We run rehabilitation clinics and lend equipment to people with a spinal cord injury who cannot move their legs.
We need a powered lower-limb walking exoskeleton, used with two forearm crutches. We own the machines and repair them ourselves.

1. 100 machines a year, at a price of about 60,000 euros each, crutches included.
2. Wearers are 1.60 to 1.90 m tall and weigh up to 100 kg. Hip to knee is 370 to 470 mm, knee to underside of foot 450 to 550 mm, and breadth at the hip joints up to 340 mm. Girths reach 560 mm at the upper thigh, 460 mm above the knee and 390 mm at the calf.
3. It must sit down, stand up, walk and climb stairs while both hands hold crutches. Hips need 90 degrees forward and 30 back, knees 100.
4. Each hip and knee gives 40 N m continuously, and 110 N m for a few seconds when standing up. Each ankle bears 55 N m.
5. Level walking at up to 0.7 m/s.
6. Two hours of walking on a charge, then 10 minutes more without a gap in power.
7. If power fails, the wearer must sink to a seat in no less than 2 seconds, and no leg may lock in mid-stride.
8. At most 24.6 kg with crutches and controls, and 600 mm wide over the legs, for narrow doors.
9. The foot goes into shoes that we issue: inside, 300 mm long, 105 wide at the ball and 88 at the heel.
10. Wearers cannot feel pressure, so nothing hard may bear on the skin.
11. Use is indoors and on pavements, in dust and light rain, at 0 to 40 °C.
12. Our technicians set sizes and exchange drives and batteries with hand tools, from few kinds of spares.
13. We expect a medical equipment maker with machining, sheet metal, sewing and electronic assembly, and suppliers of castings, mouldings, composites, forgings, gears, printed parts and heat treatment.

The designer's answer:

**What the legs must carry**

1. **Load cases.** Standing up sets the joint torque. I size the structure for 125 N m, the most the chosen motor gives for seconds. Standing on one leg sets the sideways load. Some 114 kg acts 94 mm inboard of the hip's upright: 114 × 9.81 × 0.094 = 105 N m.

**A drive beside the leg, within 600 mm**

2. **Motor along the limb.** A gearmotor on the joint axis is simplest, but its 148 mm (gearhead 60, motor 76, encoder 12) would make the machine 2 × (198 + 148) = 692 mm wide. A flat custom motor with a strain-wave gear would fit, but four of them work against the price. I lay a bought brushed gearmotor along the limb and turn the drive with a bevel pair. The hip unit then stands 69 mm out from its inner face, and the width is 2 × (198 + 69) = 534 mm.

3. **Ratio.** A 53:1 gearhead and bevels of 12 and 43 teeth give 190:1. At 85% efficiency, 0.25 N m from the motor becomes 40 N m, and 0.78 N m for seconds becomes 125. At 7,000 rpm the joint turns at 221 degrees/s. The bevels are case-hardened 16MnCr5. I estimate 1,010 MPa on the flanks at 40 N m and 1,790 at 125, against 1,450 for lasting use, so the peak is for seconds only.

4. **Bearings.** The output shaft runs in two 16006 ball bearings. Their estimated worst load is 6.2 kN, against 7.35 static. The pinion has two needle cups of its own, so the gearhead carries no sideways tooth force, only the pinion's thrust.

5. **Loss of power.** A spring-applied brake would hold the wearer up, but it could lock a swinging leg. Instead a relay closes each motor on itself through a 19 A limiter. Braking torque is then at most 19 A × 0.029 N m/A × 190 / 0.85 = 123 N m. Standing up can take 110 N m, at which a 16 A limiter, good for 104, would let the wearer drop. I estimate 35 degrees/s under 40 N m, and 2.5 s down to a seat. But under 110 N m, or 17 A, the 0.3 ohm winding alone yields at 17 × 0.3 / (0.029 × 190) = 0.93 rad/s, or 53 degrees/s. At that rate 90 degrees take only 1.7 s. Through the limiter I estimate 70 degrees/s under 100 N m, or 1.3 s, so the way down must be slowed.

**From pelvis to sole**

6. **Flat bars outside the legs.** Uprights are 42 × 12 mm in 7075-T6. At the block's screw holes 28.8 mm of width is left: 105,000 / (28.8 × 12² / 6) = 152 MPa, of 500 at yield. This load returns with each step, so fatigue at the holes has to be worked out before release.

7. **Length setting.** Two M8 screws, 40 mm apart, hold each slide. At 125 N m each takes 125 / 0.04 = 3.1 kN. Friction at 0.15 would need 21 kN of preload, more than the 17 kN or so of an M8 of class 8.8. The screws therefore sit in conical seats, 10 mm apart, which hold by their form. At short thigh settings the lower cuff covers one screw's place; the pair then sits 30 mm apart, and each takes 125 / 0.03 = 4.2 kN.

8. **Pelvic band.** One 56 × 10 mm band in 6061-T6 joins the legs behind the wearer. Opposed hip torques of 125 N m twist its plain back at about 76 MPa of shear, of 160. The stress at the four pack screw holes there is higher, and still to be calculated. An adjustable width would put a sliding joint in this twisted run, so narrower wearers get another band.

9. **Cuffs.** The upper thigh holder and the knee bracket act about 130 mm down the limb from their joints: 125 / 0.13 = 960 N. Both are 54 × 8 mm strips of 7075-T6. Padded fabric lies between holders and limbs, and strap tails on hook-and-loop take up the girth. At a girth of 560 mm the upper pad's ends part by about 100 mm, which would bare a buckle between them. Both thigh pads therefore part 25 degrees to one side of the buckle, and a flap of 28 mm or more from its middle stays behind it. The calf buckle has a pad of its own, 75 mm high, sewn to its tab.

10. **Unpowered ankles.** Two more gearmotors would add 2 × 1.04 = 2.1 kg. Instead, two springs at each ankle, preloaded to 196 N at a lever of 16 mm, hold the foot level up to 3.1 N m. At 12 degrees either way the hardened stirrup meets a stop.

11. **Foot in the shoe.** A 275 mm plate of 7075-T6 lies on the sole. It is 8 mm thick at the heel and tapers to the toe. Beside the heel, 3 mm of padding keeps the skin off the stirrup and the heel cup, whose wall is 2 mm thick. This widens the stirrup from 79 to 79 + 2 × 3 = 85 mm in the shoe, of 88. Above the shoe it steps out to clear the ankle bones.

**Energy, leads and commands**

12. **Batteries.** The main battery holds 28.8 V × 10 Ah = 288 Wh, or 144 W for two hours. The reserve holds 22.2 × 2.2 = 49 Wh, or 20 minutes at that rate. An ideal diode brings it in without a gap. Both lie in a pack behind the pelvis.

13. **Leads through the joints.** A lead outside a joint would need a loop for over 110 degrees of swing. The shafts are hollow, with a 15 mm liner for the 7.4 mm lead, which is clamped on both sides of the joint.

14. **Commands.** A radio keypad on the front end of the right crutch's grip chooses the mode. Its four keys lie under the thumb; at the wrist they would take a hand off a crutch, which risks a fall. The keypad is glued on, which would not hold on PP, so the crutches have grips of PA6. A tilt sensor on the left upright reads the forward lean that starts a step, so both hands stay on the crutches.

**How 100 a year are made**

- Frames, gear lids, motor mounts: milled 7075-T6. Bearing seats need machining anyway, and no casting pattern is paid for.
- Uprights, slides, holders, brackets, band, footplates: laser cut, then bent, rolled or milled. Bends stay wide, except the knee bracket's: at 6 times the thickness, it must be bent soft and then hardened.
- Drive covers: four shapes at 100 each a year. Vacuum-formed ABS avoids four injection tools. It asks for 3 degrees of draft and an even wall.
- Caps, knee supports, heel cups, keepers: printed in PA12, without tools.
- Shafts and gears: turned and milled, with seats ground.
- Ankle bodies: milled stainless. Stirrups: cut, bent soft, then hardened.
- Pads and straps: cut fabric. Boards: FR4.
- Bought: gearmotors, bearings, angle sensors, batteries, connectors, buckles, crutches, mode keypad.

**Assembly and repair**

1. Press the inner bearing, dowels and stop pins into the frame; pass the shaft through; add shim, key and wheel.
2. Build needle cups, gearmotor and pinion into the mount, and lower this set into mesh.
3. Grease the teeth; fit lid, lock nut, angle sensor and liner.
4. Bolt on the links; add ankles, feet and cuffs.
5. Screw the pack's base and chassis to the band, join the legs to the band, thread the leads, fit the batteries and close the covers and the pack.
6. Add belts and pads, and set lengths on the wearer.

For repair, a cover comes off with four screws. With the leg straight, the joint's inner cap off, the leads unplugged and their tie and tape undone, eight lid screws and four mount screws free the gearmotor with its mount. The batteries lie under the pack's lid, held by two clamps with two nuts each.

**Check against the brief**

1. Price: not costed. Bought brushed gearmotors, one drive mechanism used four times, and formed and printed plastics serve it.
2. Lengths: met, 355 to 485 mm, and about 420 to 550 to the underside of the heel. Hip breadth: met, 350 mm between pads. Girths: met, about 630, 515 and 440 mm.
3. Motion: met, hips 104 forward and 34 back, knees 112 degrees. Stairs: to be tested. Both hands hold the crutches during each movement and each change of mode; the thumb's reach to the mode keys is to be tried.
4. Torque: 40 N m not shown, as 0.25 × 190 × 0.85 = 40.4 leaves 1% on an assumed efficiency. This must be measured, and a stronger motor chosen if it falls short; heat and tooth life to be tested. The motor can give 125 N m, but its board is laid out for that current for one second only. How many seconds the drive holds 110 is to be worked out and tested. Ankle: an estimated 42 MPa on the stop at 55 N m, to be tested.
5. Speed: to be tested. At 0.7 m/s a 600 mm step lasts 0.86 s. Folding the knee 58 degrees in half of that needs a peak of about 203 degrees/s, of 221. Steps of 400 mm would be too quick for the drive.
6. Endurance and reserve: to be tested; they hold if walking averages 144 W.
7. Sinking in 2 s or more: missed, with 1.3 s estimated under a steady 100 N m and less under 110; 2.5 s estimated at 40 N m, to be tested. How to slow the heaviest wearer has to be worked out, as a higher ratio would cost walking speed. The 19 A limiter is to be tested up to 110 N m, and on a swinging leg, which it brakes harder than one of 16 A. That no leg locks in mid-stride isn't shown: it may be braked with up to 123 N m, and a limit for the swing must be found.
8. Mass: missed. I estimate 27.9 kg, 3.3 over; stiff links, holders and ankles and the large pack add to it. Uprights and slides must be pocketed, and their stress and spring worked out again. Frames and ankle bodies are hollowed already, and the twisted band, thinned to 7 mm, would reach 76 × (10 / 7)² = 155 MPa, of 160. So part of the 3.3 kg will stay; whether it is acceptable is a question to the buyer. Width: met, 534 mm.
9. Shoe: met, 275 mm long, under 100 at the ball and 85 at the heel. With 3 mm to spare at the heel, it must be tried in the issued shoe. The shoe's collar may stand no more than 51 mm above its sole beside the stirrup.
10. Skin: missed at the waist and chest belts, whose steel buckles reach 18 mm past the front pad's curve, while the pad ends at 14. Each needs a padded flap behind it, as at the calf. The front straps' plastic buckles, 34 mm wide on 25 mm webbing, and the knee caps, 65 mm from the shin's middle, are bare and need pads too. Elsewhere padding is met; pressure at peak torque is to be tested. Thigh holders, shin supports and the heel's sides are padded. Calf and thigh buckles, 18 mm long, have flaps behind them that reach at least 10 mm past either end. The pelvic band's pad runs to the band's front ends; 24 mm less would leave them bare. The heel's liner ends 48 mm short of the heel cup's front, so the issued shoe's insole is cut to begin at the liner, and goes on top of the cup's ramp and the footplate.
11. Rain, dust and temperature: to be tested. The pack has a seal, but the drive covers have none yet; they need one, or coated boards.
12. Hand tools and few spares: met for lengths and batteries; exchange of a drive to be tried. At the shortest settings the slide hides two mount screws and must be let down first.

Other weak spots: the thigh holder springs an estimated 5 mm and the knee bracket 3 mm at peak torque, and width changes only with another band.

**Next steps**

The model that follows has no slower way down under 110 N m, no pads behind the belt and front buckles or on the knee caps, no seals on the drive covers, and no pocketed uprights and slides yet.

1. Before release: slow the way down and time it with the heaviest wearer's load, find the braking limit for a swinging leg, and pad these buckles and caps, because a wearer could be hurt.
2. Also before release: lighten the structure, work out fatigue at the uprights' holes and get the buyer's answer on mass.

design.py (build123d, millimetres) builds the pieces and their assembly, and ends with product, the parts list, where each made piece names the folder of its shop programs. Its other words: bodies: what moves as one, the first standing still; joins: how the copies of a body hold; joints: a tree, each at 0 in the pose drawn; stops: copies that meet at the end of a range; couples: gears, screws, belts and cables; followers: pushed along until they touch; springs: their two ends; order: each copy with the way it comes from, and how far; show: about six seconds of the product at work; limbs: a latch, tab or flap that bends as part of its piece; yearly: how many are made in a year; spec: the ratings, loads, sizes and flows of such a product; drives: what moves each axis; tools: tool points with their payload; balances: it walks, flies, swims or balances; harnesses: wires and cables with their ends, holds and runs, cut to length. Part 1 of 4:

FILE: design.py
"""Powered hip and knee walking exoskeleton with its two forearm crutches.

Four like drive units (gearmotor, bevel stage, hollow output shaft) lie beside thighs and shanks.
In a unit, x runs from the joint down the limb, y toward the housing's wide side and z away from the wearer.
"""
from functools import cache
from math import acos, asin, atan2, cos, degrees, hypot, pi, radians, sin, sqrt, tan

from build123d import *


# ---------------------------------------------------------------- skeleton
HIP_X = 198  # middle to the inner face of a hip unit
THIGH, THIGH_LIMITS = 415, (355, 485)  # hip to knee
SHANK, SHANK_LIMITS = 485, (435, 565)  # knee to sole
HIP_Z = THIGH + SHANK
ANKLE_Z = 90  # over the footplate's underside
SLANT = 6  # the thigh leans in toward the knee
HIP_FLEXION, HIP_EXTENSION, KNEE_FLEXION, ANKLE_SWING = 104, 34, 112, 12
OVERRUN = 2  # degrees from a software limit to its hard stop
THIGH_TRAVEL = [limit - THIGH for limit in THIGH_LIMITS]
SHANK_TRAVEL = [limit - SHANK for limit in SHANK_LIMITS]

# ---------------------------------------------------------------- standard sizes
PITCH = {2.5: 0.45, 3: 0.5, 4: 0.7, 5: 0.8, 6: 1, 8: 1.25, 12: 1.75}  # ISO 261
TAP_DRILL = {2.5: 2.05, 3: 2.5, 4: 3.3, 5: 4.2, 6: 5, 8: 6.8, 12: 10.2}
CLEARANCE = {2.5: 2.9, 3: 3.4, 4: 4.5, 5: 5.5, 6: 6.6, 8: 9}  # ISO 273
SINK = 2.24  # ISO 10642 head over thread diameter
TAP_ROOM = 3  # pitches drilled past a blind thread
LEAD_IN = 0.5
PRESS = 0.03  # interference of a pressed seat
RIM_GAP = 0.2  # under the trimmed rim of a formed shell
RIVET_D, RIVET_HOLE, RIVET_HEAD, RIVET_ROWS = 4, 4.3, (12, 1), (-13, 13)  # belt rivets: the flat head lies on the webbing


def polar(r, angle):
    return r * cos(radians(angle)), r * sin(radians(angle))


def corners(x, y):
    return [(x, y), (-x, y), (-x, -y), (x, -y)]


# ---------------------------------------------------------------- housing
HEAD_R, NARROW, NECK_R = 53, 29, 6
TOE, TOE_R = (293, 38), 15  # lower corner on the wide side
HEEL, HEEL_R = (255, -2), 27  # lower corner on the narrow side
SEAM, DECK = 18, 30  # the cover's rim; the top of the lip and the seat of the gear lid
LIP_INSET, FRAME_WALL = 3, 5
THIGH_DECK = 24.5  # height of the slanted thigh tray at which the hip axis meets the gear lid
COVER_WALL, COVER_DRAFT, COVER_EDGE = 2, 3, 6
SHANK_FACE, THIGH_FACE, THIGH_RISE = 52, 47, 3  # the outer face at the joint; its angle to the thigh's seam
RIB_HIGH, RIB_BLEND, RIB_FLAT = 17, 5, 12  # half width of the crown's flat
RIB_FROM, RIB_TO = 5, 242  # ends of the crown's flat
RIB_SIDE, RIB_END = (12, 8), (30, 55)  # radius and lean of its flanks and of its ramps
COVER_SCREW_Z, COVER_SCREW_X, COVER_SCREW_ANGLE, COVER_THREAD = 23, 203, 68, 12.5
COVER_BOSS, COVER_BOSS_R = 3, 10
LIP_PAD, LIP_PAD_R, LIP_PAD_TOP = 0.55, 25, 26  # swellings of the lip, on which the screws clamp the cover

# ---------------------------------------------------------------- inside the frame
POCKET_R = 5.5
BAYS = ((78, 8), (156, 4))  # start and floor of the gearhead's bay and of the motor's
SIDE_BAY, SIDE_BAY_AT = (28, 21), (61, 37.5)
BOSS_TOP, BOARD_BOSS_D, BOARD_THREAD, CLAMP_BOSS_D = 12, 7, 6, 16
CHAMBER_R, CHAMBER_FLOOR = 43.5, 10
MOUNT_BAY, MOUNT_FLOOR, MOUNT_HEAD_ROOM = (36, 92), 3, 10
SEAT_BOSS_R, SEAT_BOSS_TOP = 31, 16
FLANGE_ROOM_D, FLANGE_ROOM = 53, 5.5
GROOVE_FROM, GROOVE_W, GROOVE_DEEP = 61, 48.5, 2
CLAMP_SCREWS = [(205, 0), (245, 0)]
SHORT_THIGH_SCREW = (175, 0)  # takes the lower screw at settings where the cuff hides its usual place
CUFF_AT, CUFF_SCREW_Y, CUFF_PITCH = 130, 38, 36
CUFF_SCREWS = [(CUFF_AT + k * CUFF_PITCH / 2, CUFF_SCREW_Y) for k in (-1, 1)]
JOG_X, JOG_Z, JOG_HOLE = 118, 12.5, 6.2
OUTLET_HEADING, OUTLET_W, OUTLET_FLOOR = -60, 12, 7  # a notch in the heel, in which the knee's lead is laid with its plug on
OUTLET_FLANGE, OUTLET_SPREAD, OUTLET_SCREW_ANGLE, OUTLET_SCREW_Z = 3, 29, 22, 12.5
DOWEL_D, DOWEL_L, DOWEL_DEEP = 4, 10, 6
STOP_R, STOP_D, STOP_L, STOP_DEEP = 44, 8, 16, 8

# ---------------------------------------------------------------- joint
BEARING_BORE, BEARING_D, BEARING_W, BEARING_LANDS = 30, 55, 9, (38, 47.5)
SEAT_D = BEARING_D - PRESS
BEARING_Z, SHOULDER_D, LIP_D = (8, 33), 33, 49
SHIM = 0.5  # DIN 988 packs, made up to measure: under wheel and pinion for the mesh, over the lid's bearing for 0.05 of end play
LINK_GAP, PLATE = 1, 12  # a link plate and its distance from the frame
FLANGE_D, FLANGE_T, PILOT_D, PILOT_L, PILOT_PLAY = 52, 6, 24, 3, 0.03
SHAFT_BORE, SHAFT_TOP, JOURNAL_TOP = 18, 49, 41
LINER_BORE, LINER_PLAY, LINER_LIP = 15, 0.2, (23, 1.5)
NUT_THREAD, NUT_PITCH, RELIEF_D, RELIEF_W = 28, 1, 26.4, 2
LINK_SCREWS = [polar(20, k * a) for a in (40, 90, 140) for k in (-1, 1)]  # either side of the lead; their tips run 3 clear of the bearing
KEY_W, KEY_H, KEY_L, KEY_SEAT, KEYWAY_TO = 8, 7, 14, 4, 18.3  # DIN 6885 B
NUT_D, NUT_H, NUT_COLLAR_D, NUT_COLLAR, NUT_SLOT = 36, 6.5, 38, (1, 3), (5, 2)
RING_D, RING_H, READ_GAP = 44, 3.5, 0.5
MOTOR_Z = 34
# flanks 1010 MPa at 40 N m and 1790 at 125, of 1450 lasting and 2400 static; roots 200 and 620
MODULE, PINION_TEETH, WHEEL_TEETH, PRESSURE_ANGLE, SHIFT, BACKLASH = 2, 12, 43, 20, 0.35, 0.1
ADDENDUM = 0.85  # stub teeth, which the shank of a ball mill clears
CONE = MODULE * hypot(PINION_TEETH, WHEEL_TEETH) / 2
WHEEL_R, WHEEL_IN_R, WHEEL_DISH_R, WHEEL_BACK, WHEEL_WEB = 42.5, 30.5, 32, -20, -11  # heights from the cones' apex
HUB_D, HUB_END_D, HUB_STEP = 48, 41, -4.5
HUB_FROM, HUB_TO = BEARING_Z[0] + BEARING_W + SHIM - MOTOR_Z, BEARING_Z[1] - MOTOR_Z
PINION_NOSE, PINION_HEEL, PINION_TAIL = 30.3, 42.5, 72  # from the apex
PINION_D, PINION_BORE_DEEP, PINION_KEYWAY, PINION_FLOAT = 27, 21.5, (4, 7.8, 17.5), 0.3
NEEDLE_BORE, NEEDLE_D, NEEDLE_W, NEEDLE_X = 20, 26, 12, (47.5, 60)  # HK2012
NEEDLE_SEAT_D = NEEDLE_D - 0.04  # R7, as a drawn cup needs in aluminium
MOUNT_FROM, MOUNT_TO, MOUNT_R, MOUNT_THREAD = 47, 75, 23, 10.5
MOUNT_SCREWS = [(x, y) for x in (52, 69) for y in (-18, 18)]
MOUNT_DOWELS = [(61, -18), (61, 18)]
SADDLE_X, SADDLE_Z, SADDLE_THREAD = 60, 34, 6
MOUNT_SIDE, MOUNT_CROWN_R = 39, 18
GEARHEAD_D, GEARHEAD_L, GEARHEAD_RATIO, GEARHEAD_SHAFT = 42, 60, 53, 12
GEARHEAD_SCREWS = [polar(17.5, 45 + 90 * k) for k in range(4)]  # M4 on the gearhead's circle of 35
MOTOR_D, MOTOR_L, ENCODER_D, ENCODER_L = 40, 76, 26, 12
MOTOR_END = MOUNT_TO + GEARHEAD_L + MOTOR_L
LID_R, LID_T, LID_CUT, LID_BOSS_R, LID_TOP, LID_THREAD = 49.5, 4, 42.5, 30.5, 44.5, 8
SPIGOT_R, SPIGOT = CHAMBER_R - 0.02, 2
HOOD_FROM, HOOD_WALL, LID_FILLET = PINION_NOSE - PINION_FLOAT, 2, 3.5
HOOD_ROOMS = ((29, 42), (23, 48.5))  # width and roof of its two steps
FELT, FELT_FROM, FELT_T, FELT_BORE = (38, 53), 27, 5, 28  # width and top of the grease seal
LID_SCREWS = [polar(46.5, k * a) for a in (42, 85, 125, 160) for k in (-1, 1)]
READER_SCREWS = [(-36, -10), (-36, 10)]
BOARD_T, BOARD_CORNER, BOARD_HOLE, TILT_BOARD_HOLE = 1.6, 2, 3.2, 2.4
DRIVE_BOARD, DRIVE_BOARD_AT = (156, 32), (207, 28.5)
DRIVE_BOARD_HOLES = [(-73.5, 0), (0, 0), (73.5, 0)]
BOARD_BOSSES = [(DRIVE_BOARD_AT[0] + x, DRIVE_BOARD_AT[1]) for x, _ in DRIVE_BOARD_HOLES]
CAP_D, CAP_H, CAP_ROOM_D, CAP_ROOF, CAP_SEAT = 70, 11, 48, 1.6, 3
CAP_SCREW_R, CAP_HEAD_ROOM, KNEE_CAP_TURN = 29, 6.5, 35
HIP_CAP_T, HIP_CAP_SEAT, HIP_CAP_RELIEF, HIP_CAP_BRIDGE = 4, 2, 1.6, (26, 38)  # flat, so that 362 stay clear across the hips
GUARD_R, GUARD_T, GUARD_DEEP, GUARD_PLAY = 52, 2.5, PLATE - 0.5, 0.8  # its play is in degrees
LEAD_D, TILT_LEAD_D = 7.4, 3.2  # over the braid
LEAD_GRIP, TILT_LEAD_GRIP = 6.6, 2.4  # channels that squeeze the leads

# ---------------------------------------------------------------- links
PLATE_BEND_R = 8 * PLATE
UPRIGHT_W, UPRIGHT_L, UPRIGHT_DISC_R, UPRIGHT_CRANK = 42, 320, 38, 7
UPRIGHT_BENDS = ((GUARD_R, UPRIGHT_CRANK, PLATE_BEND_R), (157, -UPRIGHT_CRANK, PLATE_BEND_R))
LEAD_GROOVE_W, LEAD_SLOT = 8.5, (53, 75)  # the hip's lead lies sunk in the upright, and comes out through it above the housing
SLIDE_W, SLIDE_END, SLOT_RECESS = 48, 14, (22, 3)
INDEX_PITCH, INDEX_TURNS = 10, 2  # conical seats along the slot; the turns that lift a clamp screw out of its seat
THIGH_BENDS = ((351, SLANT, PLATE_BEND_R),)
KNEE_DISC_R, KNEE_NOTCH_R, KNEE_FLARE_R = 52, 39, 16
SHANK_TIP, SHANK_TIP_W, SHANK_TAPER = 12, 30, 50  # the slide ends above the ankle's pivot
HIP_STOP_SPREAD = OVERRUN + degrees(asin((UPRIGHT_W + STOP_D) / 2 / STOP_R))
HIP_STOPS = [polar(STOP_R, 180 - HIP_FLEXION - HIP_STOP_SPREAD), polar(STOP_R, 180 + HIP_EXTENSION + HIP_STOP_SPREAD)]
KNEE_STOP_ANGLES = (-40, -10)
KNEE_STOPS = [polar(STOP_R, a) for a in KNEE_STOP_ANGLES]
KNEE_STOP_SPREAD = OVERRUN + degrees(asin(STOP_D / 2 / STOP_R))
KNEE_NOTCH = (-KNEE_STOP_ANGLES[1] - KNEE_FLEXION - KNEE_STOP_SPREAD, KNEE_STOP_SPREAD - KNEE_STOP_ANGLES[0])

# ---------------------------------------------------------------- cuffs
WEB_W, WEB_T, PAD_T = 50, 1.5, 6
# 125 N m puts 960 N on the upper holder or the knee bracket (160 MPa, 5 and 3 mm of spring), and 430 N on the lower holder (110 MPa)
HOLDER_W, HOLDER_WRAP, HOLDER_EDGE = 54, 110, 13
CUFF_BACK = 10  # the thigh's middle lies behind the link
UPPER_CUFF, LOWER_CUFF = (81, 90), (68, 70)  # inner radius of the holder, height of the pad
UPPER_HOLDER_T, LOWER_HOLDER_T, CUFF_THREAD, LOWER_THREAD = 8, 6, 6, 5
LOWER_CUFF_AT, LOWER_SCREW_Y = 293, 16
LOWER_CUFF_SCREWS = [(LOWER_CUFF_AT + k * CUFF_PITCH / 2, LOWER_SCREW_Y) for k in (-1, 1)]
CUFF_RIVETS, PAD_GAP, BUCKLE_AT, BUCKLE_FLAP = (20, 95), 4, 275, 25  # degrees from the link; the flap of the pad stays behind the buckle when the strap is let out
BUCKLE_WIRE, BUCKLE_PITCH, STRAP_RUN, STRAP_PILE = 4, 14, 2, 0.8
# lengths beyond a buckle's bar; with 50 of hook-and-loop left, the tails let the cuffs out to girths of 630, 515 and 440
SEWN_LAP, UPPER_TAIL, LOWER_TAIL, CALF_TAIL, SHELL_TAIL = 55, 218, 185, 120, 62
SPACER_T, BRACKET_PAD_W = 15, 20
BRACKET_T, BRACKET_R, BRACKET_FRONT, BRACKET_TAB, BRACKET_PITCH = 8, 48, 73, 36, (10, 15)
SHIN_Z = -89  # the shin's middle, from the knee unit's inner face
SUPPORT_R, SUPPORT_T, SUPPORT_UP, SUPPORT_DOWN, SUPPORT_BACK = 64, 4, 75, 28, -20
SUPPORT_BAR_H, SUPPORT_BAR_WRAP, SUPPORT_RIVET_ANGLE, SUPPORT_RIVET_SEAT = 30, 40, 58, 2.5
SHIN_PAD_WRAP, CALF_STRAP_END, CALF_BUCKLE_AT = 156, 42, 125  # degrees from the front
BUCKLE_PAD_W, BUCKLE_PAD_WRAP = 75, 40  # behind the calf's buckle

# ---------------------------------------------------------------- ankle and foot
SHELL_T, SHELL_R, SHELL_FRONT, SHELL_BACK = 4, 58, 46, 15
SHELL_OUTER, SHELL_REAR = (132, 270), (150, 202)  # heights of its edges beside the slide and behind the calf
# so that one shell serves the shortest setting too
SHELL_WING = (-27, 60, 80)  # round the shell from the slide: front edge, end of the top, foot of the slope
SHELL_SCREWS = [(-17, 178), (-17, 235)]
SHELL_NOTCH_W, SHELL_NOTCH_Z = 19, 190  # lets the clamp screws in
CALF_PAD_WRAP, CALF_PAD_RIVETS, TAPE_W = 124, (45, 135), 25
SHELL_SLOT, SHELL_BAR, SHELL_SLOT_Z, SHELL_EAR_R = (54, 6), 6, 167, 14
ANKLE_T, ANKLE_W, ANKLE_TOP, ANKLE_CHIN, ANKLE_SLOT, ANKLE_CORNER = 16, 50, 70, 13, 5.3, 2
ANKLE_SCREWS = [(0, 26), (0, 60)]
# outboard of each ball a land of the stirrup lies flat on the slot's roof at the stop: 48 mm2 at 26 from the pivot, 42 MPa at 55 N m, 135 on tiptoe
ANKLE_STOP_W, LAND_FROM, ANKLE_SHOULDER, ANKLE_BLEND = 66, 21, (26, 38), 10
# 24.5 N/mm, and 196 N as fitted: the foot stays level up to 3.1 N m (limp, with its shoe, it asks 1.3); the wire works from 690 to 990 MPa
BALL_D, SPRING_D, SPRING_WIRE, SPRING_COILS, SPRING_FITTED, SPRING_FREE = 10, 10, 2, 13, 38, 46
BUSH_D, BUSH_BORE, BUSH_PLAY = 12, 6.2, 0.04
BUSH_L = (ANKLE_T + ANKLE_SLOT) / 2
STIRRUP_T, STIRRUP_R, STIRRUP_W, STIRRUP_HEAD, STIRRUP_TOP = 5, 7.5, 40, 16, 11
HEEL_HALF, JOGGLE, JOGGLE_TOP = 42.5, 40, 75  # 85 wide in the shoe, with room for the heel's pad; above its collar the legs step out to 94 clear at the ankle bones
STIRRUP_HALF = SHELL_R + SHELL_T - ANKLE_T / 2 + STIRRUP_T / 2
ANKLE_ROOF = STIRRUP_TOP * cos(radians(ANKLE_SWING)) + LAND_FROM * sin(radians(ANKLE_SWING))
CHANNEL_Y, CHANNEL_THREAD = 16, 16
# with the foot level each ball rests on its channel's floor, so that the two preloads don't cancel
CHANNEL_FLOOR = STIRRUP_TOP + (BALL_D - sqrt(BALL_D ** 2 - ANKLE_SLOT ** 2)) / 2
SOLE_SCREWS = [(x, 0) for x in (-17, 0, 17)]
SOLE_T, SOLE_TAPER = 8, 2  # all weight on the forefoot is 145 N m at the stirrup's edge: 180 MPa
HEEL_LINER_T, CUP_PLAY, CUP_TOE = 3, 0.3, 1
HEEL_PAD_Z, HEEL_PAD_TOE = (9, 42), 6  # over the footplate, from the stirrup's bend to where its legs step out; height of the pad's front ends
SOLE_HEEL_R, SOLE_HEEL_Y, CUP_WALL, CUP_HIGH, CUP_RAMP = 38, 17, 2, 28, (-24, -72)
SOLE_EDGE = [(SOLE_HEEL_R, -80, 200), (50, -168, 60), (18, -220, 40), (-38, -220, 36), (-50, -160, 100), (-SOLE_HEEL_R, -80, 200)]  # corners and their radii

# ---------------------------------------------------------------- pelvis
BAND_AT, CHEST_AT, TILT_AT = 131, 270, 198  # along the upright
BLOCK_W, BLOCK_H, BLOCK_T = 66, 68, 14
RAIL_L, RAIL_HIGH, RAIL_PLAY, RAIL_SCREW_Z = 50, 9.5, 0.3, 4.5  # the band slides between two rails of the block, which end short of its drop
BLOCK_SCREWS = corners(18, 11)
# opposed hip torques twist the band: 24 MPa of shear and 2 degrees at 40 N m, 75 MPa at 125, of 160 at yield
BAND_T, BAND_W, BAND_R, BAND_FRONT, BAND_BACK, BAND_DROP = 10, 56, 80, 62, 165, 143  # behind the wearer
BAND_RAMP, BAND_RAMP_SHIFT, BAND_FILLET = 104, 10, 40
BAND_HOLES, BAND_SCREW_Y = (-24, -8, 8, 24, 40, 56), 24  # three settings fore and aft; the width is set by exchanging the band
BAND_SADDLE = [(82, 0)]  # 6 clear of the block at its rearmost setting
BELT_PLATE, BELT_PLATE_T, BELT_PLATE_Y, BELT_PLATE_HOLES = (22, 54), 3, -50, [(0, -14), (0, 14)]
BELT_SCREWS = [(BELT_PLATE_Y, z) for _, z in BELT_PLATE_HOLES]
BELT_FRONT, BELT_BACK, BELT_FLAT, BELT_R, BELT_ARC, BELT_STEP, BELT_END = 132, 120, 70, 130, 19, BUCKLE_PITCH + 2 * STRAP_RUN, 38
FRONT_PAD_H, FRONT_PAD_END = 186, 14
TAIL_W, TAIL_L, TAIL_LAP, TAIL_ANGLE, TAIL_SPLAY, TAIL_LIFT, TAIL_BUCKLE_AT = 25, 125, 38, 9, 12, 125, -38
SIDE_PAD, SIDE_PAD_AT, BACK_PAD, BACK_PAD_T, BACK_PAD_Y = (145, 60), 245, (190, 150), 12, 25
KEEPER, KEEPER_T, KEEPER_FLOOR = (84, 34), 8, 5
KEEPER_SCREWS = corners(14, 9)  # through the belt
TILT_BOX, TILT_BOX_H, TILT_WALL, TILT_BOSS = (56, 42), 15, 2, 6
TILT_SCREWS = [(-23, 0), (23, 0)]
TILT_BOARD, TILT_BOARD_Y, TILT_BOARD_HOLES = (32, 18), 9, [(-12, 0), (12, 0)]

# ---------------------------------------------------------------- pack
PACK, PACK_R, PACK_WALL, PACK_DRAFT, PACK_UP = (240, 270), 40, 2.6, 3, 90
PACK_SEAM, PACK_BASE_EDGE, PACK_LID_EDGE, PACK_PORT_Z = 39.6, 8, 18, 20.5
SEAL_WEB, SEAL_GAP, SEAL_LIP = 1.5, 1.2, (1, 2.5)  # an H-section on the seam: its web free and squeezed, its lips
CHASSIS, CHASSIS_R, CHASSIS_T = (216, 246), 28, 2.5
PACK_SCREWS = [(x, y - PACK_UP) for x, y in corners(55, 14)]
PILLARS, PILLAR_L, PILLAR_THREAD = corners(93, 100), 80, 12
PACK_DEEP = 2 * PACK_WALL + CHASSIS_T + PILLAR_L
CLINCH_HOLE, CLINCH_H, STUD_D, STUD_L, STANDOFF_D, STANDOFF_L = 6.4, 2, 4, 12, 4.2, 8
MAIN_BATTERY, MAIN_BATTERY_AT = (166, 86, 66), (0, -75)  # 8 x 3 cells 18650 in holders at a pitch of 20, their protection board at one end, walls of 2
RESERVE, RESERVE_AT = (106, 36, 52), (32, -8)
CRADLE_T, CLAMP_T, CLAMP_R, CLAMP_W, CLAMP_FOOT, CLAMP_PLAY = 6, 1.5, 2, 25, 16, 2
CLAMP_PAD, CLAMP_PAD_T, CLAMP_SQUEEZE = (90, 24), 6, 2
SUPPLY_BOARD, SUPPLY_BOARD_AT, SUPPLY_BOARD_HOLES = (130, 70), (0, 58), corners(60, 30)
MAIN_BOARD, MAIN_BOARD_AT, MAIN_BOARD_HOLES = (62, 50), (-75, -4), corners(26.5, 20.5)
RESISTOR, RESISTOR_AT, RESISTOR_FOOT, RESISTOR_REACH = (50, 28, 15), (0, 108), 2.5, 36
RESISTOR_HOLES = [(-19.85, -10.7), (19.85, 10.7)]
VIBRATOR_AT, BEEPER_AT, AERIAL = (-78, 54), (21, 10), (14, 70, 0.3)
SOUND_HOLES, SOUND_HOLE_D = [(MAIN_BOARD_AT[0] + BEEPER_AT[0] + x, MAIN_BOARD_AT[1] + BEEPER_AT[1] + y) for x in (-8, 0, 8) for y in (-8, 0, 8)], 3
PACK_PORTS = {"left leg": (180, -70, 17.5), "right leg": (0, 70, 17.5), "tilt": (180, -40, 8.2), "switch": (90, 58, 16.5), "charger": (90, -58, 8.2)}
LEG_SOCKET_BACK, LEG_PLUG_END = 12, 52

# ---------------------------------------------------------------- electrics
VOLTS, MOTOR_VOLTS, MOTOR_AMPS = 28.8, 24, 9
JOINT_AMPS = MOTOR_AMPS * MOTOR_VOLTS / VOLTS  # from the battery, at the motor's rated power
LEG_NETS = "+28V GND CANH +28V GND CANL"
LINK_NETS = "+5V GND CANH CANL RUN MAIN_VOLTS RESERVE_VOLTS DRIVES_VOLTS MAIN_HEAT RESERVE_HEAT CHARGER CHARGE_ON"
TILT_NETS = "+3V3 GND SCL SDA"

# ---------------------------------------------------------------- crutches and mode keypad
CRUTCH_L, CRUTCH_JOINT, CRUTCH_ARM, CRUTCH_RAKE, TIP_R = 885, 400, 230, 22, 21
CRUTCH_TUBES, CRUTCH_ASIDE = (19, 22), 200
CRUTCH_POSES = [((222, -528), (203, -235), (-0.4, -1)), ((-630, 110), (-362, -30), (0.1, -1))]  # tip, foot of the grip, its heading
GRIP_END = 130  # the mode keypad's seat

BASE = (Align.CENTER, Align.CENTER, Align.MIN)
TOP = (Align.CENTER, Align.CENTER, Align.MAX)
FLIP = Rot(180, 0, 0)


# ================================================================ features
def level(z):
    return Plane.XY.offset(z)


def frame_at(origin, x_dir, z_dir):
    return Plane(origin=origin, x_dir=x_dir, z_dir=z_dir).location


def spots(points, z=0, under=False):
    """Places on a face at height z, their z pointing out of it."""
    return [Pos(x, y, z) * (FLIP if under else Pos()) for x, y in points]


def spin(profile, at=Pos(), mode=Mode.ADD):
    """Revolves (radius, z) points about z."""
    with BuildSketch(Plane.XZ, mode=Mode.PRIVATE) as half:
        Polygon(*profile, align=None)
    revolve(at * half.sketch, Axis.Z.located(at), mode=mode)


def drill(places, d, depth):
    with Locations(*places):
        Cylinder(d / 2, depth, align=TOP, mode=Mode.SUBTRACT)


def tap_blind(places, m, depth):
    drill(places, m, depth)
    drill(places, TAP_DRILL[m], depth + TAP_ROOM * PITCH[m])


def ream_blind(places, d, depth):
    drill(places, d, depth)
    drill(places, d - 0.2, depth + 0.5)


def sink(places, d):
    with Locations(*places):
        Cone(1, d / 2, d / 2 - 1, align=TOP, mode=Mode.SUBTRACT)


def countersunk(places, m, depth):
    drill(places, CLEARANCE[m], depth)
    sink(places, SINK * m)


def panel(size, r, holes=(), d=0):
    """A rounded rectangle with holes."""
    with BuildSketch() as s:
        RectangleRounded(*size, r)
        if holes:
            with Locations(*holes):
                Circle(d / 2, mode=Mode.SUBTRACT)
    return s.sketch


def strip(x0, x1, width, mode=Mode.ADD):
    with Locations(((x0 + x1) / 2, 0)):
        Rectangle(x1 - x0, width, mode=mode)


def k_factor(r, t):
    return 0.38 if r <= t else 0.43 if r <= 3 * t else 0.5


def allowance(angle, r, t):
    return radians(abs(angle)) * (r + k_factor(r, t) * t)


def bend_turn(bend, t, share=1):
    """Carries the flat blank to its place beyond a bend (start, angle, inner radius), or beyond a share of it."""
    start, angle, r = bend
    z = t + r if angle > 0 else -r
    return Pos(start, 0, z) * Rot(0, -angle * share, 0) * Pos(-start - allowance(angle, r, t) * share, 0, -z)


def flanges(bends, t):
    places = [Pos()]
    for bend in bends:
        places.append(places[-1] * bend_turn(bend, t))
    return places


def chain(t, *stretches):
    """The bends and the blank's length for a run of straight lengths and (angle, inner radius) pairs."""
    x, bends = 0, []
    for stretch in stretches:
        if isinstance(stretch, tuple):
            bends.append((x, *stretch))
        x += allowance(*stretch, t) if isinstance(stretch, tuple) else stretch
    return bends, x


def cross_section(x, y0, y1, z0, z1):
    return Face(Wire.make_polygon([(x, y0, z0), (x, y1, z0), (x, y1, z1), (x, y0, z1)]))


def edges_at(blank, x):
    box = blank.bounding_box()
    inside = min(max(x, box.min.X + 1e-4), box.max.X - 1e-4)
    ys = [v.Y for v in blank.face().intersect(Edge.make_line((inside, box.min.Y - 1), (inside, box.max.Y + 1))).vertices()]
    return round(min(ys), 8), round(max(ys), 8)


def bent_stretch(blank, t, bend):
    """A sector of a ring; where the blank's edges slope, it is trimmed to them from corner to corner."""
    x0, angle, r = bend
    length = allowance(angle, r, t)
    stations = sorted({0, 1, *(round((v.X - x0) / length, 3) for v in blank.vertices() if x0 + 1 < v.X < x0 + length - 1)})
    spans = [[a + (b - a) * k / 8 for k in range(9)] for a, b in zip(stations, stations[1:])]
    edges = {share: edges_at(blank, x0 + share * length) for span in spans for share in span}
    sector = lambda y0, y1: Solid.revolve(cross_section(x0, y0, y1, 0, t), abs(angle), Axis((x0, 0, t + r if angle > 0 else -r), (0, -angle, 0)))
    if len(set(edges.values())) == 1:
        return sector(*edges[0])
    first, *others = [Solid.make_loft([bend_turn(bend, t, share) * cross_section(x0 + share * length, *edges[share], -2, t + 2).outer_wire() for share in span])
                      for span in spans]
    return sector(-500, 500).intersect(first.fuse(*others))


def fold(blank, t, bends=()):
    """Thickens a flat blank and bends it across x."""
    box, places = blank.bounding_box(), flanges(bends, t)
    starts = [box.min.X] + [x + allowance(angle, r, t) for x, angle, r in bends]
    for place, x0, x1 in zip(places, starts, [b[0] for b in bends] + [box.max.X]):
        if x1 - x0 > 0.01:
            with BuildSketch(mode=Mode.PRIVATE) as flat:
                add(blank)
                strip(x0, x1, 2000, Mode.INTERSECT)
            extrude(place * flat.sketch, t, dir=Plane(place).z_dir)
    for place, bend in zip(places, bends):
        with Locations(place):
            add(bent_stretch(blank, t, bend))


def around(angle, r):
    """A place on a cuff of radius r whose axis is y: x runs round it, z points at its middle."""
    return Rot(0, -angle, 0) * Pos(0, 0, -r)


def mirrored(piece, about=Plane.XZ):
    with BuildPart() as p:
        add(piece)
        mirror(about=about, mode=Mode.REPLACE)
    return p.part


# ================================================================ frames and covers
THIGH_TRAY = Pos(0, 0, DECK) * Rot(0, SLANT, 0) * Pos(0, 0, -THIGH_DECK)  # the slanted tray, seen from the hip axis
THIGH_CREASE = (DECK - THIGH_DECK * cos(radians(SLANT))) / sin(radians(SLANT))  # where its inner face meets that of the head


def housing_outline(inset=0):
    """A round head and a body that is wide on one side and ends on a slant."""
    toe_r, heel_r, wide, narrow = TOE_R - inset, HEEL_R - inset, HEAD_R - inset, inset - NARROW
    toe, heel = Vector(TOE), Vector(HEEL)
    span = toe - heel
    out = Vector(polar(1, degrees(atan2(span.Y, span.X) - acos((HEEL_R - TOE_R) / span.length))))
    neck_y = -NARROW - NECK_R
    neck = Vector(sqrt((HEAD_R + NECK_R) ** 2 - neck_y ** 2), neck_y)
    with BuildSketch() as s:
        with BuildLine():
            Line((neck.X, narrow), (heel.X, narrow))
            RadiusArc((heel.X, narrow), heel + out * heel_r, -heel_r)
            Line(heel + out * heel_r, toe + out * toe_r)
            RadiusArc(toe + out * toe_r, (toe.X, wide), -toe_r)
            Line((toe.X, wide), (0, wide))
            ThreePointArc((0, wide), (-wide, 0), neck.normalized() * wide)
            RadiusArc(neck.normalized() * wide, (neck.X, narrow), NECK_R + inset)
        make_face()
    return s.sketch


def bay_outline(start):
    """The frame's inside from start on, with a boss for a cover screw in each wall."""
    reach = COVER_BOSS_R - COVER_BOSS - FRAME_WALL
    with BuildSketch() as s:
        add(housing_outline(FRAME_WALL))
        strip(start, 400, 200, Mode.INTERSECT)
        with Locations((COVER_SCREW_X, HEAD_R + reach), (COVER_SCREW_X, -NARROW - reach)):
            Circle(COVER_BOSS_R, mode=Mode.SUBTRACT)
        fillet([v for v in s.vertices() if v.X < COVER_SCREW_X + COVER_BOSS_R], POCKET_R)
    return s.sketch


def wall_spot(x, y, z, heading, lean=0):
    """A place on an upright wall, its z pointing out along heading."""
    return Pos(x, y, z) * Rot(0, 0, heading) * Rot(0, 90 - lean, 0)


def cover_screw_spots(hand=1):
    inset = (COVER_SCREW_Z - SEAM) * tan(radians(COVER_DRAFT))
    head_x, head_y = polar(HEAD_R - inset, -COVER_SCREW_ANGLE)
    rows = [(head_x, HEAD_R - inset, 90), (head_x, head_y, -COVER_SCREW_ANGLE), (COVER_SCREW_X, HEAD_R - inset, 90), (COVER_SCREW_X, inset - NARROW, -90)]
    return [wall_spot(x, hand * y, COVER_SCREW_Z, hand * a, COVER_DRAFT) for x, y, a in rows]


def jog_spot(hand=1):
    return wall_spot(JOG_X, hand * HEAD_R, JOG_Z, hand * 90)


def outlet_place(hand=1):
    """The middle of the heel's curve, x pointing out through the notch."""
    return Pos(HEEL[0], hand * HEEL[1]) * Rot(0, 0, hand * OUTLET_HEADING)


OUTLET_SCREWS = [wall_spot(*polar(HEEL_R, a), OUTLET_SCREW_Z, a) for a in (-OUTLET_SCREW_ANGLE, OUTLET_SCREW_ANGLE)]


def clamp_bosses(thigh):
    return CLAMP_SCREWS + [SHORT_THIGH_SCREW] * thigh


def lip_pads():
    """The lip's outline with a swelling behind each cover screw."""
    back = LIP_PAD_R + LIP_INSET - LIP_PAD - (COVER_SCREW_Z - SEAM) * tan(radians(COVER_DRAFT))
    middles = [(place * Rot(0, COVER_DRAFT, 0) * Pos(0, 0, -back)).position for place in cover_screw_spots()]
    with BuildSketch() as s:
        add(housing_outline(LIP_INSET))
        with Locations(*((middle.X, middle.Y) for middle in middles)):
            Circle(LIP_PAD_R)
    return s.sketch


@cache
def drive_frame(thigh):
    """A milled tray: gear chamber and bearing seat in the head, bays for motor and board, the slide's groove underneath."""
    joint = THIGH_TRAY.inverse() if thigh else Pos()
    below = lambda points, z: [joint * place for place in spots(points, z, under=True)]
    seat_r, lip_r = SEAT_D / 2, LIP_D / 2
    with BuildPart() as p:
        extrude(housing_outline(), SEAM)
        if thigh:  # the head's inner face stays square to the hip axis
            wedge = extrude(housing_outline(), -SEAM, mode=Mode.PRIVATE)
            add(wedge.split(Plane(joint), keep=Keep.TOP))
        extrude(level(SEAM) * lip_pads(), LIP_PAD_TOP - SEAM)
        extrude(level(LIP_PAD_TOP) * housing_outline(LIP_INSET), DECK - LIP_PAD_TOP)
        if thigh:
            split(bisect_by=Plane(joint).offset(DECK), keep=Keep.BOTTOM)
        for start, floor in BAYS:
            extrude(level(floor) * bay_outline(start), DECK, mode=Mode.SUBTRACT)
        extrude(Pos(*SIDE_BAY_AT, BAYS[0][1]) * panel(SIDE_BAY, POCKET_R), DECK, mode=Mode.SUBTRACT)
        with BuildSketch(level(BAYS[1][1])):
            with Locations(*BOARD_BOSSES):
                Circle(BOARD_BOSS_D / 2)
            with Locations(*clamp_bosses(thigh)):
                Circle(CLAMP_BOSS_D / 2)
        extrude(amount=BOSS_TOP - BAYS[1][1])
        extrude(Pos(GROOVE_FROM + 150, 0) * panel((300, GROOVE_W), POCKET_R), GROOVE_DEEP, mode=Mode.SUBTRACT)
        with BuildSketch(Plane(joint).offset(CHAMBER_FLOOR)):
            Circle(CHAMBER_R)
            with Locations((sum(MOUNT_BAY) / 2, 0)):
                RectangleRounded(MOUNT_BAY[1] - MOUNT_BAY[0], 2 * (NARROW - FRAME_WALL), POCKET_R)
            Circle(SEAT_BOSS_R, mode=Mode.SUBTRACT)
        extrude(amount=DECK, mode=Mode.SUBTRACT)
        spin([(0, -1), (FLANGE_ROOM_D / 2, -1), (FLANGE_ROOM_D / 2, FLANGE_ROOM), (lip_r, FLANGE_ROOM), (lip_r, BEARING_Z[0]),
              (seat_r, BEARING_Z[0]), (seat_r, SEAT_BOSS_TOP - LEAD_IN), (seat_r + LEAD_IN, SEAT_BOSS_TOP),
              (SEAT_BOSS_R + 1, SEAT_BOSS_TOP), (SEAT_BOSS_R + 1, DECK + 1), (0, DECK + 1)], joint, Mode.SUBTRACT)
        tap_blind([joint * place for place in spots(LID_SCREWS, DECK)], 3, LID_THREAD)
        ream_blind([joint * place for place in spots(MOUNT_DOWELS, CHAMBER_FLOOR)], DOWEL_D, DOWEL_DEEP)
        drill(below(MOUNT_SCREWS, 0), CLEARANCE[5], CHAMBER_FLOOR)
        drill(below(MOUNT_SCREWS, -MOUNT_FLOOR), MOUNT_HEAD_ROOM, CHAMBER_FLOOR)
        ream_blind(below(HIP_STOPS if thigh else KNEE_STOPS, 0), STOP_D, STOP_DEEP)
        tap_blind(spots(BOARD_BOSSES, BOSS_TOP), 3, BOARD_THREAD)
        drill(spots(clamp_bosses(thigh), BOSS_TOP), 8, BOSS_TOP)
        drill(spots(CUFF_SCREWS, BAYS[0][1]), CUFF_THREAD, BAYS[0][1])
        tap_blind(cover_screw_spots(), 3, COVER_THREAD)
        drill([jog_spot()], JOG_HOLE, FRAME_WALL)
        if thigh:
            with BuildSketch(Plane(outlet_place()).offset(OUTLET_FLOOR)):
                strip(HEEL_R - 2 * FRAME_WALL, HEEL_R + 1, OUTLET_W)
            extrude(amount=DECK, mode=Mode.SUBTRACT)
            drill([outlet_place() * place for place in OUTLET_SCREWS], 3, FRAME_WALL + 1)
    return p.part


def make_right_thigh_frame():
    return drive_frame(True)


def make_left_thigh_frame():
    return mirrored(drive_frame(True))


def make_left_shank_frame():
    return drive_frame(False)


def make_right_shank_frame():
    return mirrored(drive_frame(False))


def rib_spread(depth, r, lean):
    """How far a rounded, leaning flank stands out from the crown's flat at a depth under it."""
    rounded = r * (1 - sin(radians(lean)))
    return sqrt(depth * (2 * r - depth)) if depth < rounded else r * cos(radians(lean)) + (depth - rounded) * tan(radians(lean))


@cache
def cover_body(thigh, inset=0, skirt=0):
    """The solid form of a cover, or with inset the room in it; skirt carries it on past the rim."""
    face = Pos(0, 0, THIGH_FACE) * Rot(0, -THIGH_RISE, 0) if thigh else Pos(0, 0, SHANK_FACE)
    lean = tan(radians(COVER_DRAFT))
    with BuildPart() as p:
        loft([level(SEAM + h) * housing_outline(inset + h * lean) for h in (-skirt, 50)], ruled=True)
        split(bisect_by=Plane(face).offset(-inset), keep=Keep.BOTTOM)
        fillet(p.faces().sort_by(Axis.Z)[-1].edges(), COVER_EDGE - inset)
        for depth in (0, 0.4, 1.5, 3.3, 5.6, 8.4, 11.5, 14.5, 17.5, RIB_HIGH + 3):
            with BuildSketch(Plane(face).offset(RIB_HIGH - inset - depth)):
                length = RIB_TO - RIB_FROM + 2 * rib_spread(depth, RIB_END[0] - inset, RIB_END[1])
                with Locations(((RIB_FROM + RIB_TO) / 2, 0)):
                    SlotOverall(length, 2 * (RIB_FLAT + rib_spread(depth, RIB_SIDE[0] - inset, RIB_SIDE[1])))
        loft()
        raised = lambda at: Plane(face).to_local_coords(Vector(at)).Z > 0.1 - inset
        flanks = [f for f in p.faces() if any(map(raised, f.vertices()))]
        fillet([e for f in flanks for e in f.edges() if not raised(e @ 0.5)], RIB_BLEND + inset)
    return p.part


@cache
def drive_cover(thigh):
    with BuildPart() as p:
        add(cover_body(thigh, skirt=-RIM_GAP))
        add(cover_body(thigh, COVER_WALL, 1), mode=Mode.SUBTRACT)
        drill([place * Pos(0, 0, 1) for place in cover_screw_spots()], CLEARANCE[3], COVER_WALL + 2)
    return p.part


def make_right_thigh_cover():
    return drive_cover(True)


def make_left_thigh_cover():
    return mirrored(drive_cover(True))


def make_left_shank_cover():
    return drive_cover(False)


def make_right_shank_cover():
    return mirrored(drive_cover(False))


def lead_channel(length, z=0):
    """A groove along x, which squeezes a lead onto the face under it."""
    with BuildSketch(Plane.YZ, mode=Mode.PRIVATE) as groove:
        with Locations((0, z)):
            SlotOverall(2 * LEAD_GRIP, LEAD_D, rotation=90)
    extrude(groove.sketch, length, mode=Mode.SUBTRACT)


def make_lead_clamp():
    """Fills the notch in a thigh's heel and grips the knee's lead."""
    with BuildPart() as p:
        with BuildSketch(level(OUTLET_FLOOR)):
            Circle(HEEL_R + OUTLET_FLANGE)
            Circle(HEEL_R, mode=Mode.SUBTRACT)
            Polygon((0, 0), polar(2 * HEEL_R, -OUTLET_SPREAD), polar(2 * HEEL_R, OUTLET_SPREAD), align=None, mode=Mode.INTERSECT)
            strip(HEEL_R - FRAME_WALL, HEEL_R + 1, OUTLET_W - 0.4)
        extrude(amount=SEAM - OUTLET_FLOOR)
        lead_channel(2 * HEEL_R, OUTLET_FLOOR)
        drill([place * Pos(0, 0, OUTLET_FLANGE) for place in OUTLET_SCREWS], CLEARANCE[3], OUTLET_FLANGE + 1)
    return p.part


# ================================================================ gearing
LID_FOOT, LID_SEAT_TOP = DECK - SPIGOT, BEARING_Z[1] + BEARING_W + SHIM


def make_gear_lid():
    """Closes the gear chamber on a spigot, carries the outer bearing in a sliding seat and hoods the pinion."""
    seat_r, ((wide, _), (narrow, roof)) = BEARING_D / 2, HOOD_ROOMS
    with BuildPart() as p:
        spin([(0, LID_FOOT), (SPIGOT_R, LID_FOOT), (SPIGOT_R, DECK), (LID_R, DECK), (LID_R, DECK + LID_T), (0, DECK + LID_T)])
        split(bisect_by=Plane.YZ.offset(LID_CUT), keep=Keep.BOTTOM)
        with BuildSketch(level(DECK)) as boss:
            Circle(LID_BOSS_R)
            strip(0, LID_CUT, wide + 2 * HOOD_WALL)
            fillet([v for v in boss.vertices() if 0 < v.X < LID_BOSS_R], POCKET_R)
        extrude(amount=LID_TOP - DECK)
        with BuildSketch(level(LID_TOP)):
            strip(HOOD_FROM - HOOD_WALL, LID_CUT, narrow + 2 * HOOD_WALL)
        extrude(amount=roof + HOOD_WALL - LID_TOP)
        for width, top in HOOD_ROOMS:
            extrude(Pos(HOOD_FROM + 15, 0, LID_FOOT) * panel((30, width), LID_FILLET), top - LID_FOOT, mode=Mode.SUBTRACT)
        spin([(0, LID_FOOT), (seat_r + LEAD_IN, LID_FOOT), (seat_r, LID_FOOT + LEAD_IN), (seat_r, LID_SEAT_TOP), (LIP_D / 2, LID_SEAT_TOP),
              (LIP_D / 2, LID_TOP), (0, LID_TOP)], mode=Mode.SUBTRACT)
        drill(spots(LID_SCREWS, DECK + LID_T), CLEARANCE[3], LID_T)
        drill(spots(READER_SCREWS, DECK + LID_T), 2.5, LID_T + SPIGOT)
    return p.part


def make_grease_seal():
    """A felt arch between the lid's hood and the motor mount keeps the EP 2 grease on the teeth; y is up from the motor's axis."""
    (width, top), foot = FELT, FELT_FROM - MOTOR_Z
    with BuildPart() as p:
        with BuildSketch() as s:
            with Locations((0, foot)):
                Rectangle(width, top - FELT_FROM, align=(Align.CENTER, Align.MIN))
                Rectangle(2 * MOUNT_R, -foot, align=(Align.CENTER, Align.MIN))
            fillet(s.vertices().group_by(Axis.Y)[-1], 6)
            with Locations((0, foot)):
                SlotCenterToCenter(-2 * foot, FELT_BORE, rotation=90, mode=Mode.SUBTRACT)
            with Locations(*GEARHEAD_SCREWS):
                Circle(3.8, mode=Mode.SUBTRACT)
        extrude(amount=FELT_T)
    return p.part


MOTOR_AXIS = frame_at((0, 0, MOTOR_Z), (0, 0, 1), (-1, 0, 0))  # at the cones' apex, z from the motor toward the joint


def saddle_spot(hand):
    return wall_spot(SADDLE_X, hand * MOUNT_R, SADDLE_Z, hand * 90)


def make_motor_mount():
    """Holds the pinion's two needle cups and the gearhead's pilot in one bore."""
    r = NEEDLE_SEAT_D / 2
    with BuildPart() as p:
        with BuildSketch(Plane.YZ.offset(MOUNT_FROM)) as section:
            with Locations((0, CHAMBER_FLOOR)):
                Rectangle(2 * MOUNT_R, MOUNT_SIDE + MOUNT_CROWN_R - CHAMBER_FLOOR, align=(Align.CENTER, Align.MIN))
            fillet(section.vertices().group_by(Axis.Y)[-1], MOUNT_CROWN_R)
        extrude(amount=MOUNT_TO - MOUNT_FROM)
        spin([(0, -MOUNT_FROM), (r + LEAD_IN, -MOUNT_FROM), (r, -MOUNT_FROM - LEAD_IN), (r, LEAD_IN - MOUNT_TO),
              (r + LEAD_IN, -MOUNT_TO), (0, -MOUNT_TO)], MOTOR_AXIS, Mode.SUBTRACT)
        drill([MOTOR_AXIS * place for place in spots(GEARHEAD_SCREWS, -MOUNT_FROM)], CLEARANCE[4], MOUNT_TO - MOUNT_FROM)
        tap_blind(spots(MOUNT_SCREWS, CHAMBER_FLOOR, under=True), 5, MOUNT_THREAD)
        ream_blind(spots(MOUNT_DOWELS, CHAMBER_FLOOR, under=True), DOWEL_D, DOWEL_DEEP)
        tap_blind([saddle_spot(1), saddle_spot(-1)], 3, SADDLE_THREAD)
    return p.part


def shaft_profile():
    pilot, flange, journal, thread, c = (PILOT_D - PILOT_PLAY) / 2, FLANGE_D / 2, BEARING_BORE / 2, NUT_THREAD / 2, LEAD_IN
    foot, back = -LINK_GAP - PILOT_L, FLANGE_T - LINK_GAP
    return [(pilot - c, foot), (pilot, foot + c), (pilot, -LINK_GAP), (flange - c, -LINK_GAP), (flange, c - LINK_GAP),
            (flange, back - c), (flange - c, back), (SHOULDER_D / 2, back), (SHOULDER_D / 2, BEARING_Z[0]), (journal, BEARING_Z[0]),
            (journal, JOURNAL_TOP - c), (journal - c, JOURNAL_TOP), (thread, JOURNAL_TOP), (thread, SHAFT_TOP - 0.8), (thread - 0.8, SHAFT_TOP)]


KEY_Z = MOTOR_Z + (HUB_FROM + HUB_TO) / 2


def make_output_shaft():
    """Hollow, so that the leg's lead crosses the joint on its axis."""
    bore, c, foot = SHAFT_BORE / 2, LEAD_IN, -LINK_GAP - PILOT_L
    with BuildPart() as p:
        spin([*shaft_profile(), (bore + c, SHAFT_TOP), (bore, SHAFT_TOP - c), (bore, foot + c), (bore + c, foot)])
        with BuildSketch(level(JOURNAL_TOP)):
            Circle(BEARING_BORE / 2)
            Circle(RELIEF_D / 2, mode=Mode.SUBTRACT)
        extrude(amount=RELIEF_W, mode=Mode.SUBTRACT)
        with BuildSketch(Plane.YZ.offset(BEARING_BORE / 2 - KEY_SEAT)):
            with Locations((0, KEY_Z)):
                SlotCenterToCenter(KEY_L, KEY_W, rotation=90)
        extrude(amount=KEY_SEAT, mode=Mode.SUBTRACT)
        drill(spots(LINK_SCREWS, FLANGE_T - LINK_GAP), 6, FLANGE_T)
    return p.part


def make_shaft_liner():
    """Keeps the lead off the steel, and rounds the mouth that turns against it."""
    bore, r, foot, (lip_d, lip_t) = LINER_BORE / 2, (SHAFT_BORE - LINER_PLAY) / 2, -LINK_GAP - PILOT_L, LINER_LIP
    with BuildPart() as p:
        with BuildSketch(Plane.XZ) as half:
            Polygon((bore, foot), (r, foot), (r, SHAFT_TOP), (lip_d / 2, SHAFT_TOP), (lip_d / 2, SHAFT_TOP + lip_t), (bore, SHAFT_TOP + lip_t), align=None)
            for z, mouth in ((foot, 1), (SHAFT_TOP + lip_t, 2.5)):
                fillet(half.vertices().sort_by_distance((bore, z, 0))[0], mouth)
        revolve(axis=Axis.Z)
    return p.part

def make_lock_nut():
    """Clamps both inner rings and the wheel; its collar seats the sensor's ring."""
    bore, (low, high) = NUT_THREAD / 2, NUT_COLLAR
    with BuildPart() as p:
        spin([(bore, 0), (NUT_COLLAR_D / 2 - low, 0), (NUT_COLLAR_D / 2, low), (NUT_COLLAR_D / 2, high), (NUT_D / 2, high),
              (NUT_D / 2, NUT_H - LEAD_IN), (NUT_D / 2 - LEAD_IN, NUT_H), (bore, NUT_H)])
        with Locations((0, 0, NUT_H)):
            Box(NUT_COLLAR_D, *NUT_SLOT, align=TOP, mode=Mode.SUBTRACT)
    return p.part


def cone_angle(teeth):
    return degrees(asin(MODULE * teeth / 2 / CONE))


def tip_slope(teeth, shift):
    """Radius of the tip cone for each millimetre from the apex."""
    return tan(radians(cone_angle(teeth)) + atan2(MODULE * (ADDENDUM + shift), CONE))


def tooth_gap(teeth, shift):
    """The involute gap on the back cone, with a full round root: x across it, y up from the pitch cone."""
    alpha = radians(PRESSURE_ANGLE)
    pitch_r = MODULE * teeth / 2 / cos(radians(cone_angle(teeth)))
    base_r = pitch_r * cos(alpha)
    at_base = (MODULE * (pi / 4 - shift * tan(alpha)) + BACKLASH / 2) / pitch_r - tan(alpha) + alpha
    roll = lambda r: sqrt(max((r / base_r) ** 2 - 1, 0.01))
    low, high = roll(pitch_r - MODULE * (ADDENDUM - shift)), roll(pitch_r + MODULE * (1 + shift))
    flank = []
    for u in (low + (high - low) * k / 5 for k in range(6)):
        r, half = base_r * hypot(1, u), at_base + u - atan2(u, 1)
        flank.append((r * sin(half), r * cos(half) - pitch_r))
    (x, y), lean = flank[0], at_base + low
    other = [(-a, b) for a, b in flank]
    with BuildSketch() as s:
        with BuildLine():
            Spline(*flank)
            Spline(*other)
            ThreePointArc(flank[0], (0, y - x * (1 - sin(lean)) / cos(lean)), other[0])
            Polyline(flank[-1], (flank[-1][0], flank[-1][1] + 0.5), (other[-1][0], other[-1][1] + 0.5), other[-1])
        make_face()
    return s.sketch


def back_cone(teeth, share=1):
    """The plane of a gap's section, a share of the way from the apex to the back cone."""
    return Rot(0, -cone_angle(teeth), 0) * Pos(0, 0, -CONE * share) * Rot(0, 0, -90)


def cut_teeth(teeth, shift, first):
    gap = tooth_gap(teeth, shift).face().outer_wire()
    cutter = Solid.make_loft([back_cone(teeth, k) * gap.scale(k, about=(0, 0, 0)) for k in (0.66, 1.05)], ruled=True)
    with PolarLocations(0, teeth, first):
        add(cutter, mode=Mode.SUBTRACT)


def wheel_profile():
    slope, end = tip_slope(WHEEL_TEETH, -SHIFT), HUB_END_D / 2
    return [(WHEEL_R - LEAD_IN, WHEEL_BACK), (WHEEL_R, WHEEL_BACK + LEAD_IN), (WHEEL_R, -WHEEL_R / slope),
            (WHEEL_IN_R, -WHEEL_IN_R / slope), (HUB_D / 2, -WHEEL_IN_R / slope), (HUB_D / 2, HUB_STEP), (end, HUB_STEP), (end, HUB_TO)]


def make_bevel_wheel():
    """Dished over the frame's bearing seat."""
    bore, c = BEARING_BORE / 2, LEAD_IN
    with BuildPart() as p:
        spin([*wheel_profile(), (bore + c, HUB_TO), (bore, HUB_TO - c), (bore, HUB_FROM + c), (bore + c, HUB_FROM),
              (WHEEL_DISH_R - 1, HUB_FROM), (WHEEL_DISH_R, HUB_FROM - 1), (WHEEL_DISH_R, WHEEL_BACK)])
        with BuildSketch(level(WHEEL_WEB)):
            Circle(WHEEL_IN_R)
            Circle(HUB_D / 2, mode=Mode.SUBTRACT)
        extrude(amount=-WHEEL_WEB, mode=Mode.SUBTRACT)
        cut_teeth(WHEEL_TEETH, -SHIFT, 0)
        with BuildSketch(level(HUB_FROM)):
            strip(0, KEYWAY_TO, KEY_W)
        extrude(amount=HUB_TO - HUB_FROM, mode=Mode.SUBTRACT)
    return p.part


def make_bevel_pinion():
    """Its hardened journal is the inner race of the needle cups. It floats on the gearhead's keyed shaft, between its shim and the gear lid."""
    slope, tip, journal, bore, c = tip_slope(PINION_TEETH, SHIFT), PINION_D / 2, NEEDLE_BORE / 2, GEARHEAD_SHAFT / 2, LEAD_IN
    width, reach, length = PINION_KEYWAY
    with BuildPart() as p:
        spin([(0, -PINION_NOSE), (PINION_NOSE * slope, -PINION_NOSE), (tip, -tip / slope), (tip, -PINION_HEEL),
              (journal, -PINION_HEEL), (journal, c - PINION_TAIL), (journal - c, -PINION_TAIL),
              (bore + c, -PINION_TAIL), (bore, c - PINION_TAIL), (bore, PINION_BORE_DEEP - PINION_TAIL), (0, PINION_BORE_DEEP - PINION_TAIL)])
        cut_teeth(PINION_TEETH, SHIFT, 0)
        with BuildSketch(level(-PINION_TAIL)):
            strip(0, reach, width)
        extrude(amount=length, mode=Mode.SUBTRACT)
    return p.part


def cap_screws(turn=0):
    return [polar(CAP_SCREW_R, turn + a) for a in (90, 270)]


def pin_guard(first, last):
    """Between two angles a cap's skirt shuts in the stop pins."""
    inside = GUARD_R - GUARD_T
    with BuildSketch(Plane.XZ.rotated((0, 0, first + GUARD_PLAY)), mode=Mode.PRIVATE) as guard:
        Polygon((CAP_SCREW_R, 0), (inside, 0), (inside, -GUARD_DEEP), (GUARD_R, -GUARD_DEEP), (GUARD_R, GUARD_T), (CAP_SCREW_R, GUARD_T), align=None)
        fillet(guard.vertices().sort_by_distance((GUARD_R, GUARD_T, 0))[0], 2)
    revolve(guard.sketch, Axis.Z, last - first - 2 * GUARD_PLAY)


def make_hip_cap():
    """A flat disc over the link's screws; a bridge across its relief clamps the lead in the upright's groove."""
    beside = degrees(asin(UPRIGHT_W / 2 / (GUARD_R - GUARD_T)))
    with BuildPart() as p:
        Cylinder(GUARD_R, HIP_CAP_T, align=BASE)
        fillet(p.edges().sort_by(Axis.Z)[-1], 2)
        pin_guard(beside, 360 - beside)
        with BuildSketch():
            Circle(PILOT_D / 2)
            strip(0, GUARD_R, LEAD_GROOVE_W)
            strip(*HIP_CAP_BRIDGE, LEAD_GROOVE_W, Mode.SUBTRACT)
        extrude(amount=HIP_CAP_RELIEF, mode=Mode.SUBTRACT)
        drill(spots(cap_screws(), HIP_CAP_T), CLEARANCE[3], HIP_CAP_T)
        drill(spots(cap_screws(), HIP_CAP_T), CAP_HEAD_ROOM, HIP_CAP_T - HIP_CAP_SEAT)
    return p.part


def make_hip_pad():
    """Covers the whole cap, over the greater trochanter."""
    return plate(Circle(GUARD_R), PAD_T)


@cache
def make_right_knee_cap():
    """Covers the link's screws, turns the lead into the hollow shaft and clamps it at the rim."""
    with BuildPart() as p:
        Cylinder(CAP_D / 2, CAP_H, align=BASE)
        fillet(p.edges().sort_by(Axis.Z)[-1], 3)
        pin_guard(*(180 + KNEE_CAP_TURN - a for a in KNEE_NOTCH[::-1]))
        Cylinder(CAP_ROOM_D / 2, CAP_H - CAP_ROOF, align=BASE, mode=Mode.SUBTRACT)
        lead_channel(CAP_D)
        drill(spots(cap_screws(), CAP_H), CLEARANCE[3], CAP_H)
        drill(spots(cap_screws(), CAP_H), CAP_HEAD_ROOM, CAP_H - CAP_SEAT)
    return p.part


def make_left_knee_cap():
    return mirrored(make_right_knee_cap())


# ================================================================ links
def hub_holes(place, cap_turn=0):
    """Pilot bore, screw circle and cap threads of a link; place is the joint's middle on the wearer's side."""
    drill([place], PILOT_D, PLATE)
    sink([place], PILOT_D + 2 * LEAD_IN)
    countersunk([place * s for s in spots(LINK_SCREWS)], 6, PLATE)
    drill([place * s for s in spots(cap_screws(cap_turn))], 3, PLATE)


UPRIGHT_FLANGES = flanges(UPRIGHT_BENDS, PLATE)
BLOCK_SEAT = UPRIGHT_FLANGES[1] * Pos(BAND_AT, 0, PLATE)
BLOCK_SCREW_SPOTS = [BLOCK_SEAT * s for s in spots(BLOCK_SCREWS, -PLATE, under=True)]
KEEPER_SEAT, TILT_SEAT = (UPRIGHT_FLANGES[2] * Pos(x, 0) * FLIP for x in (CHEST_AT, TILT_AT))
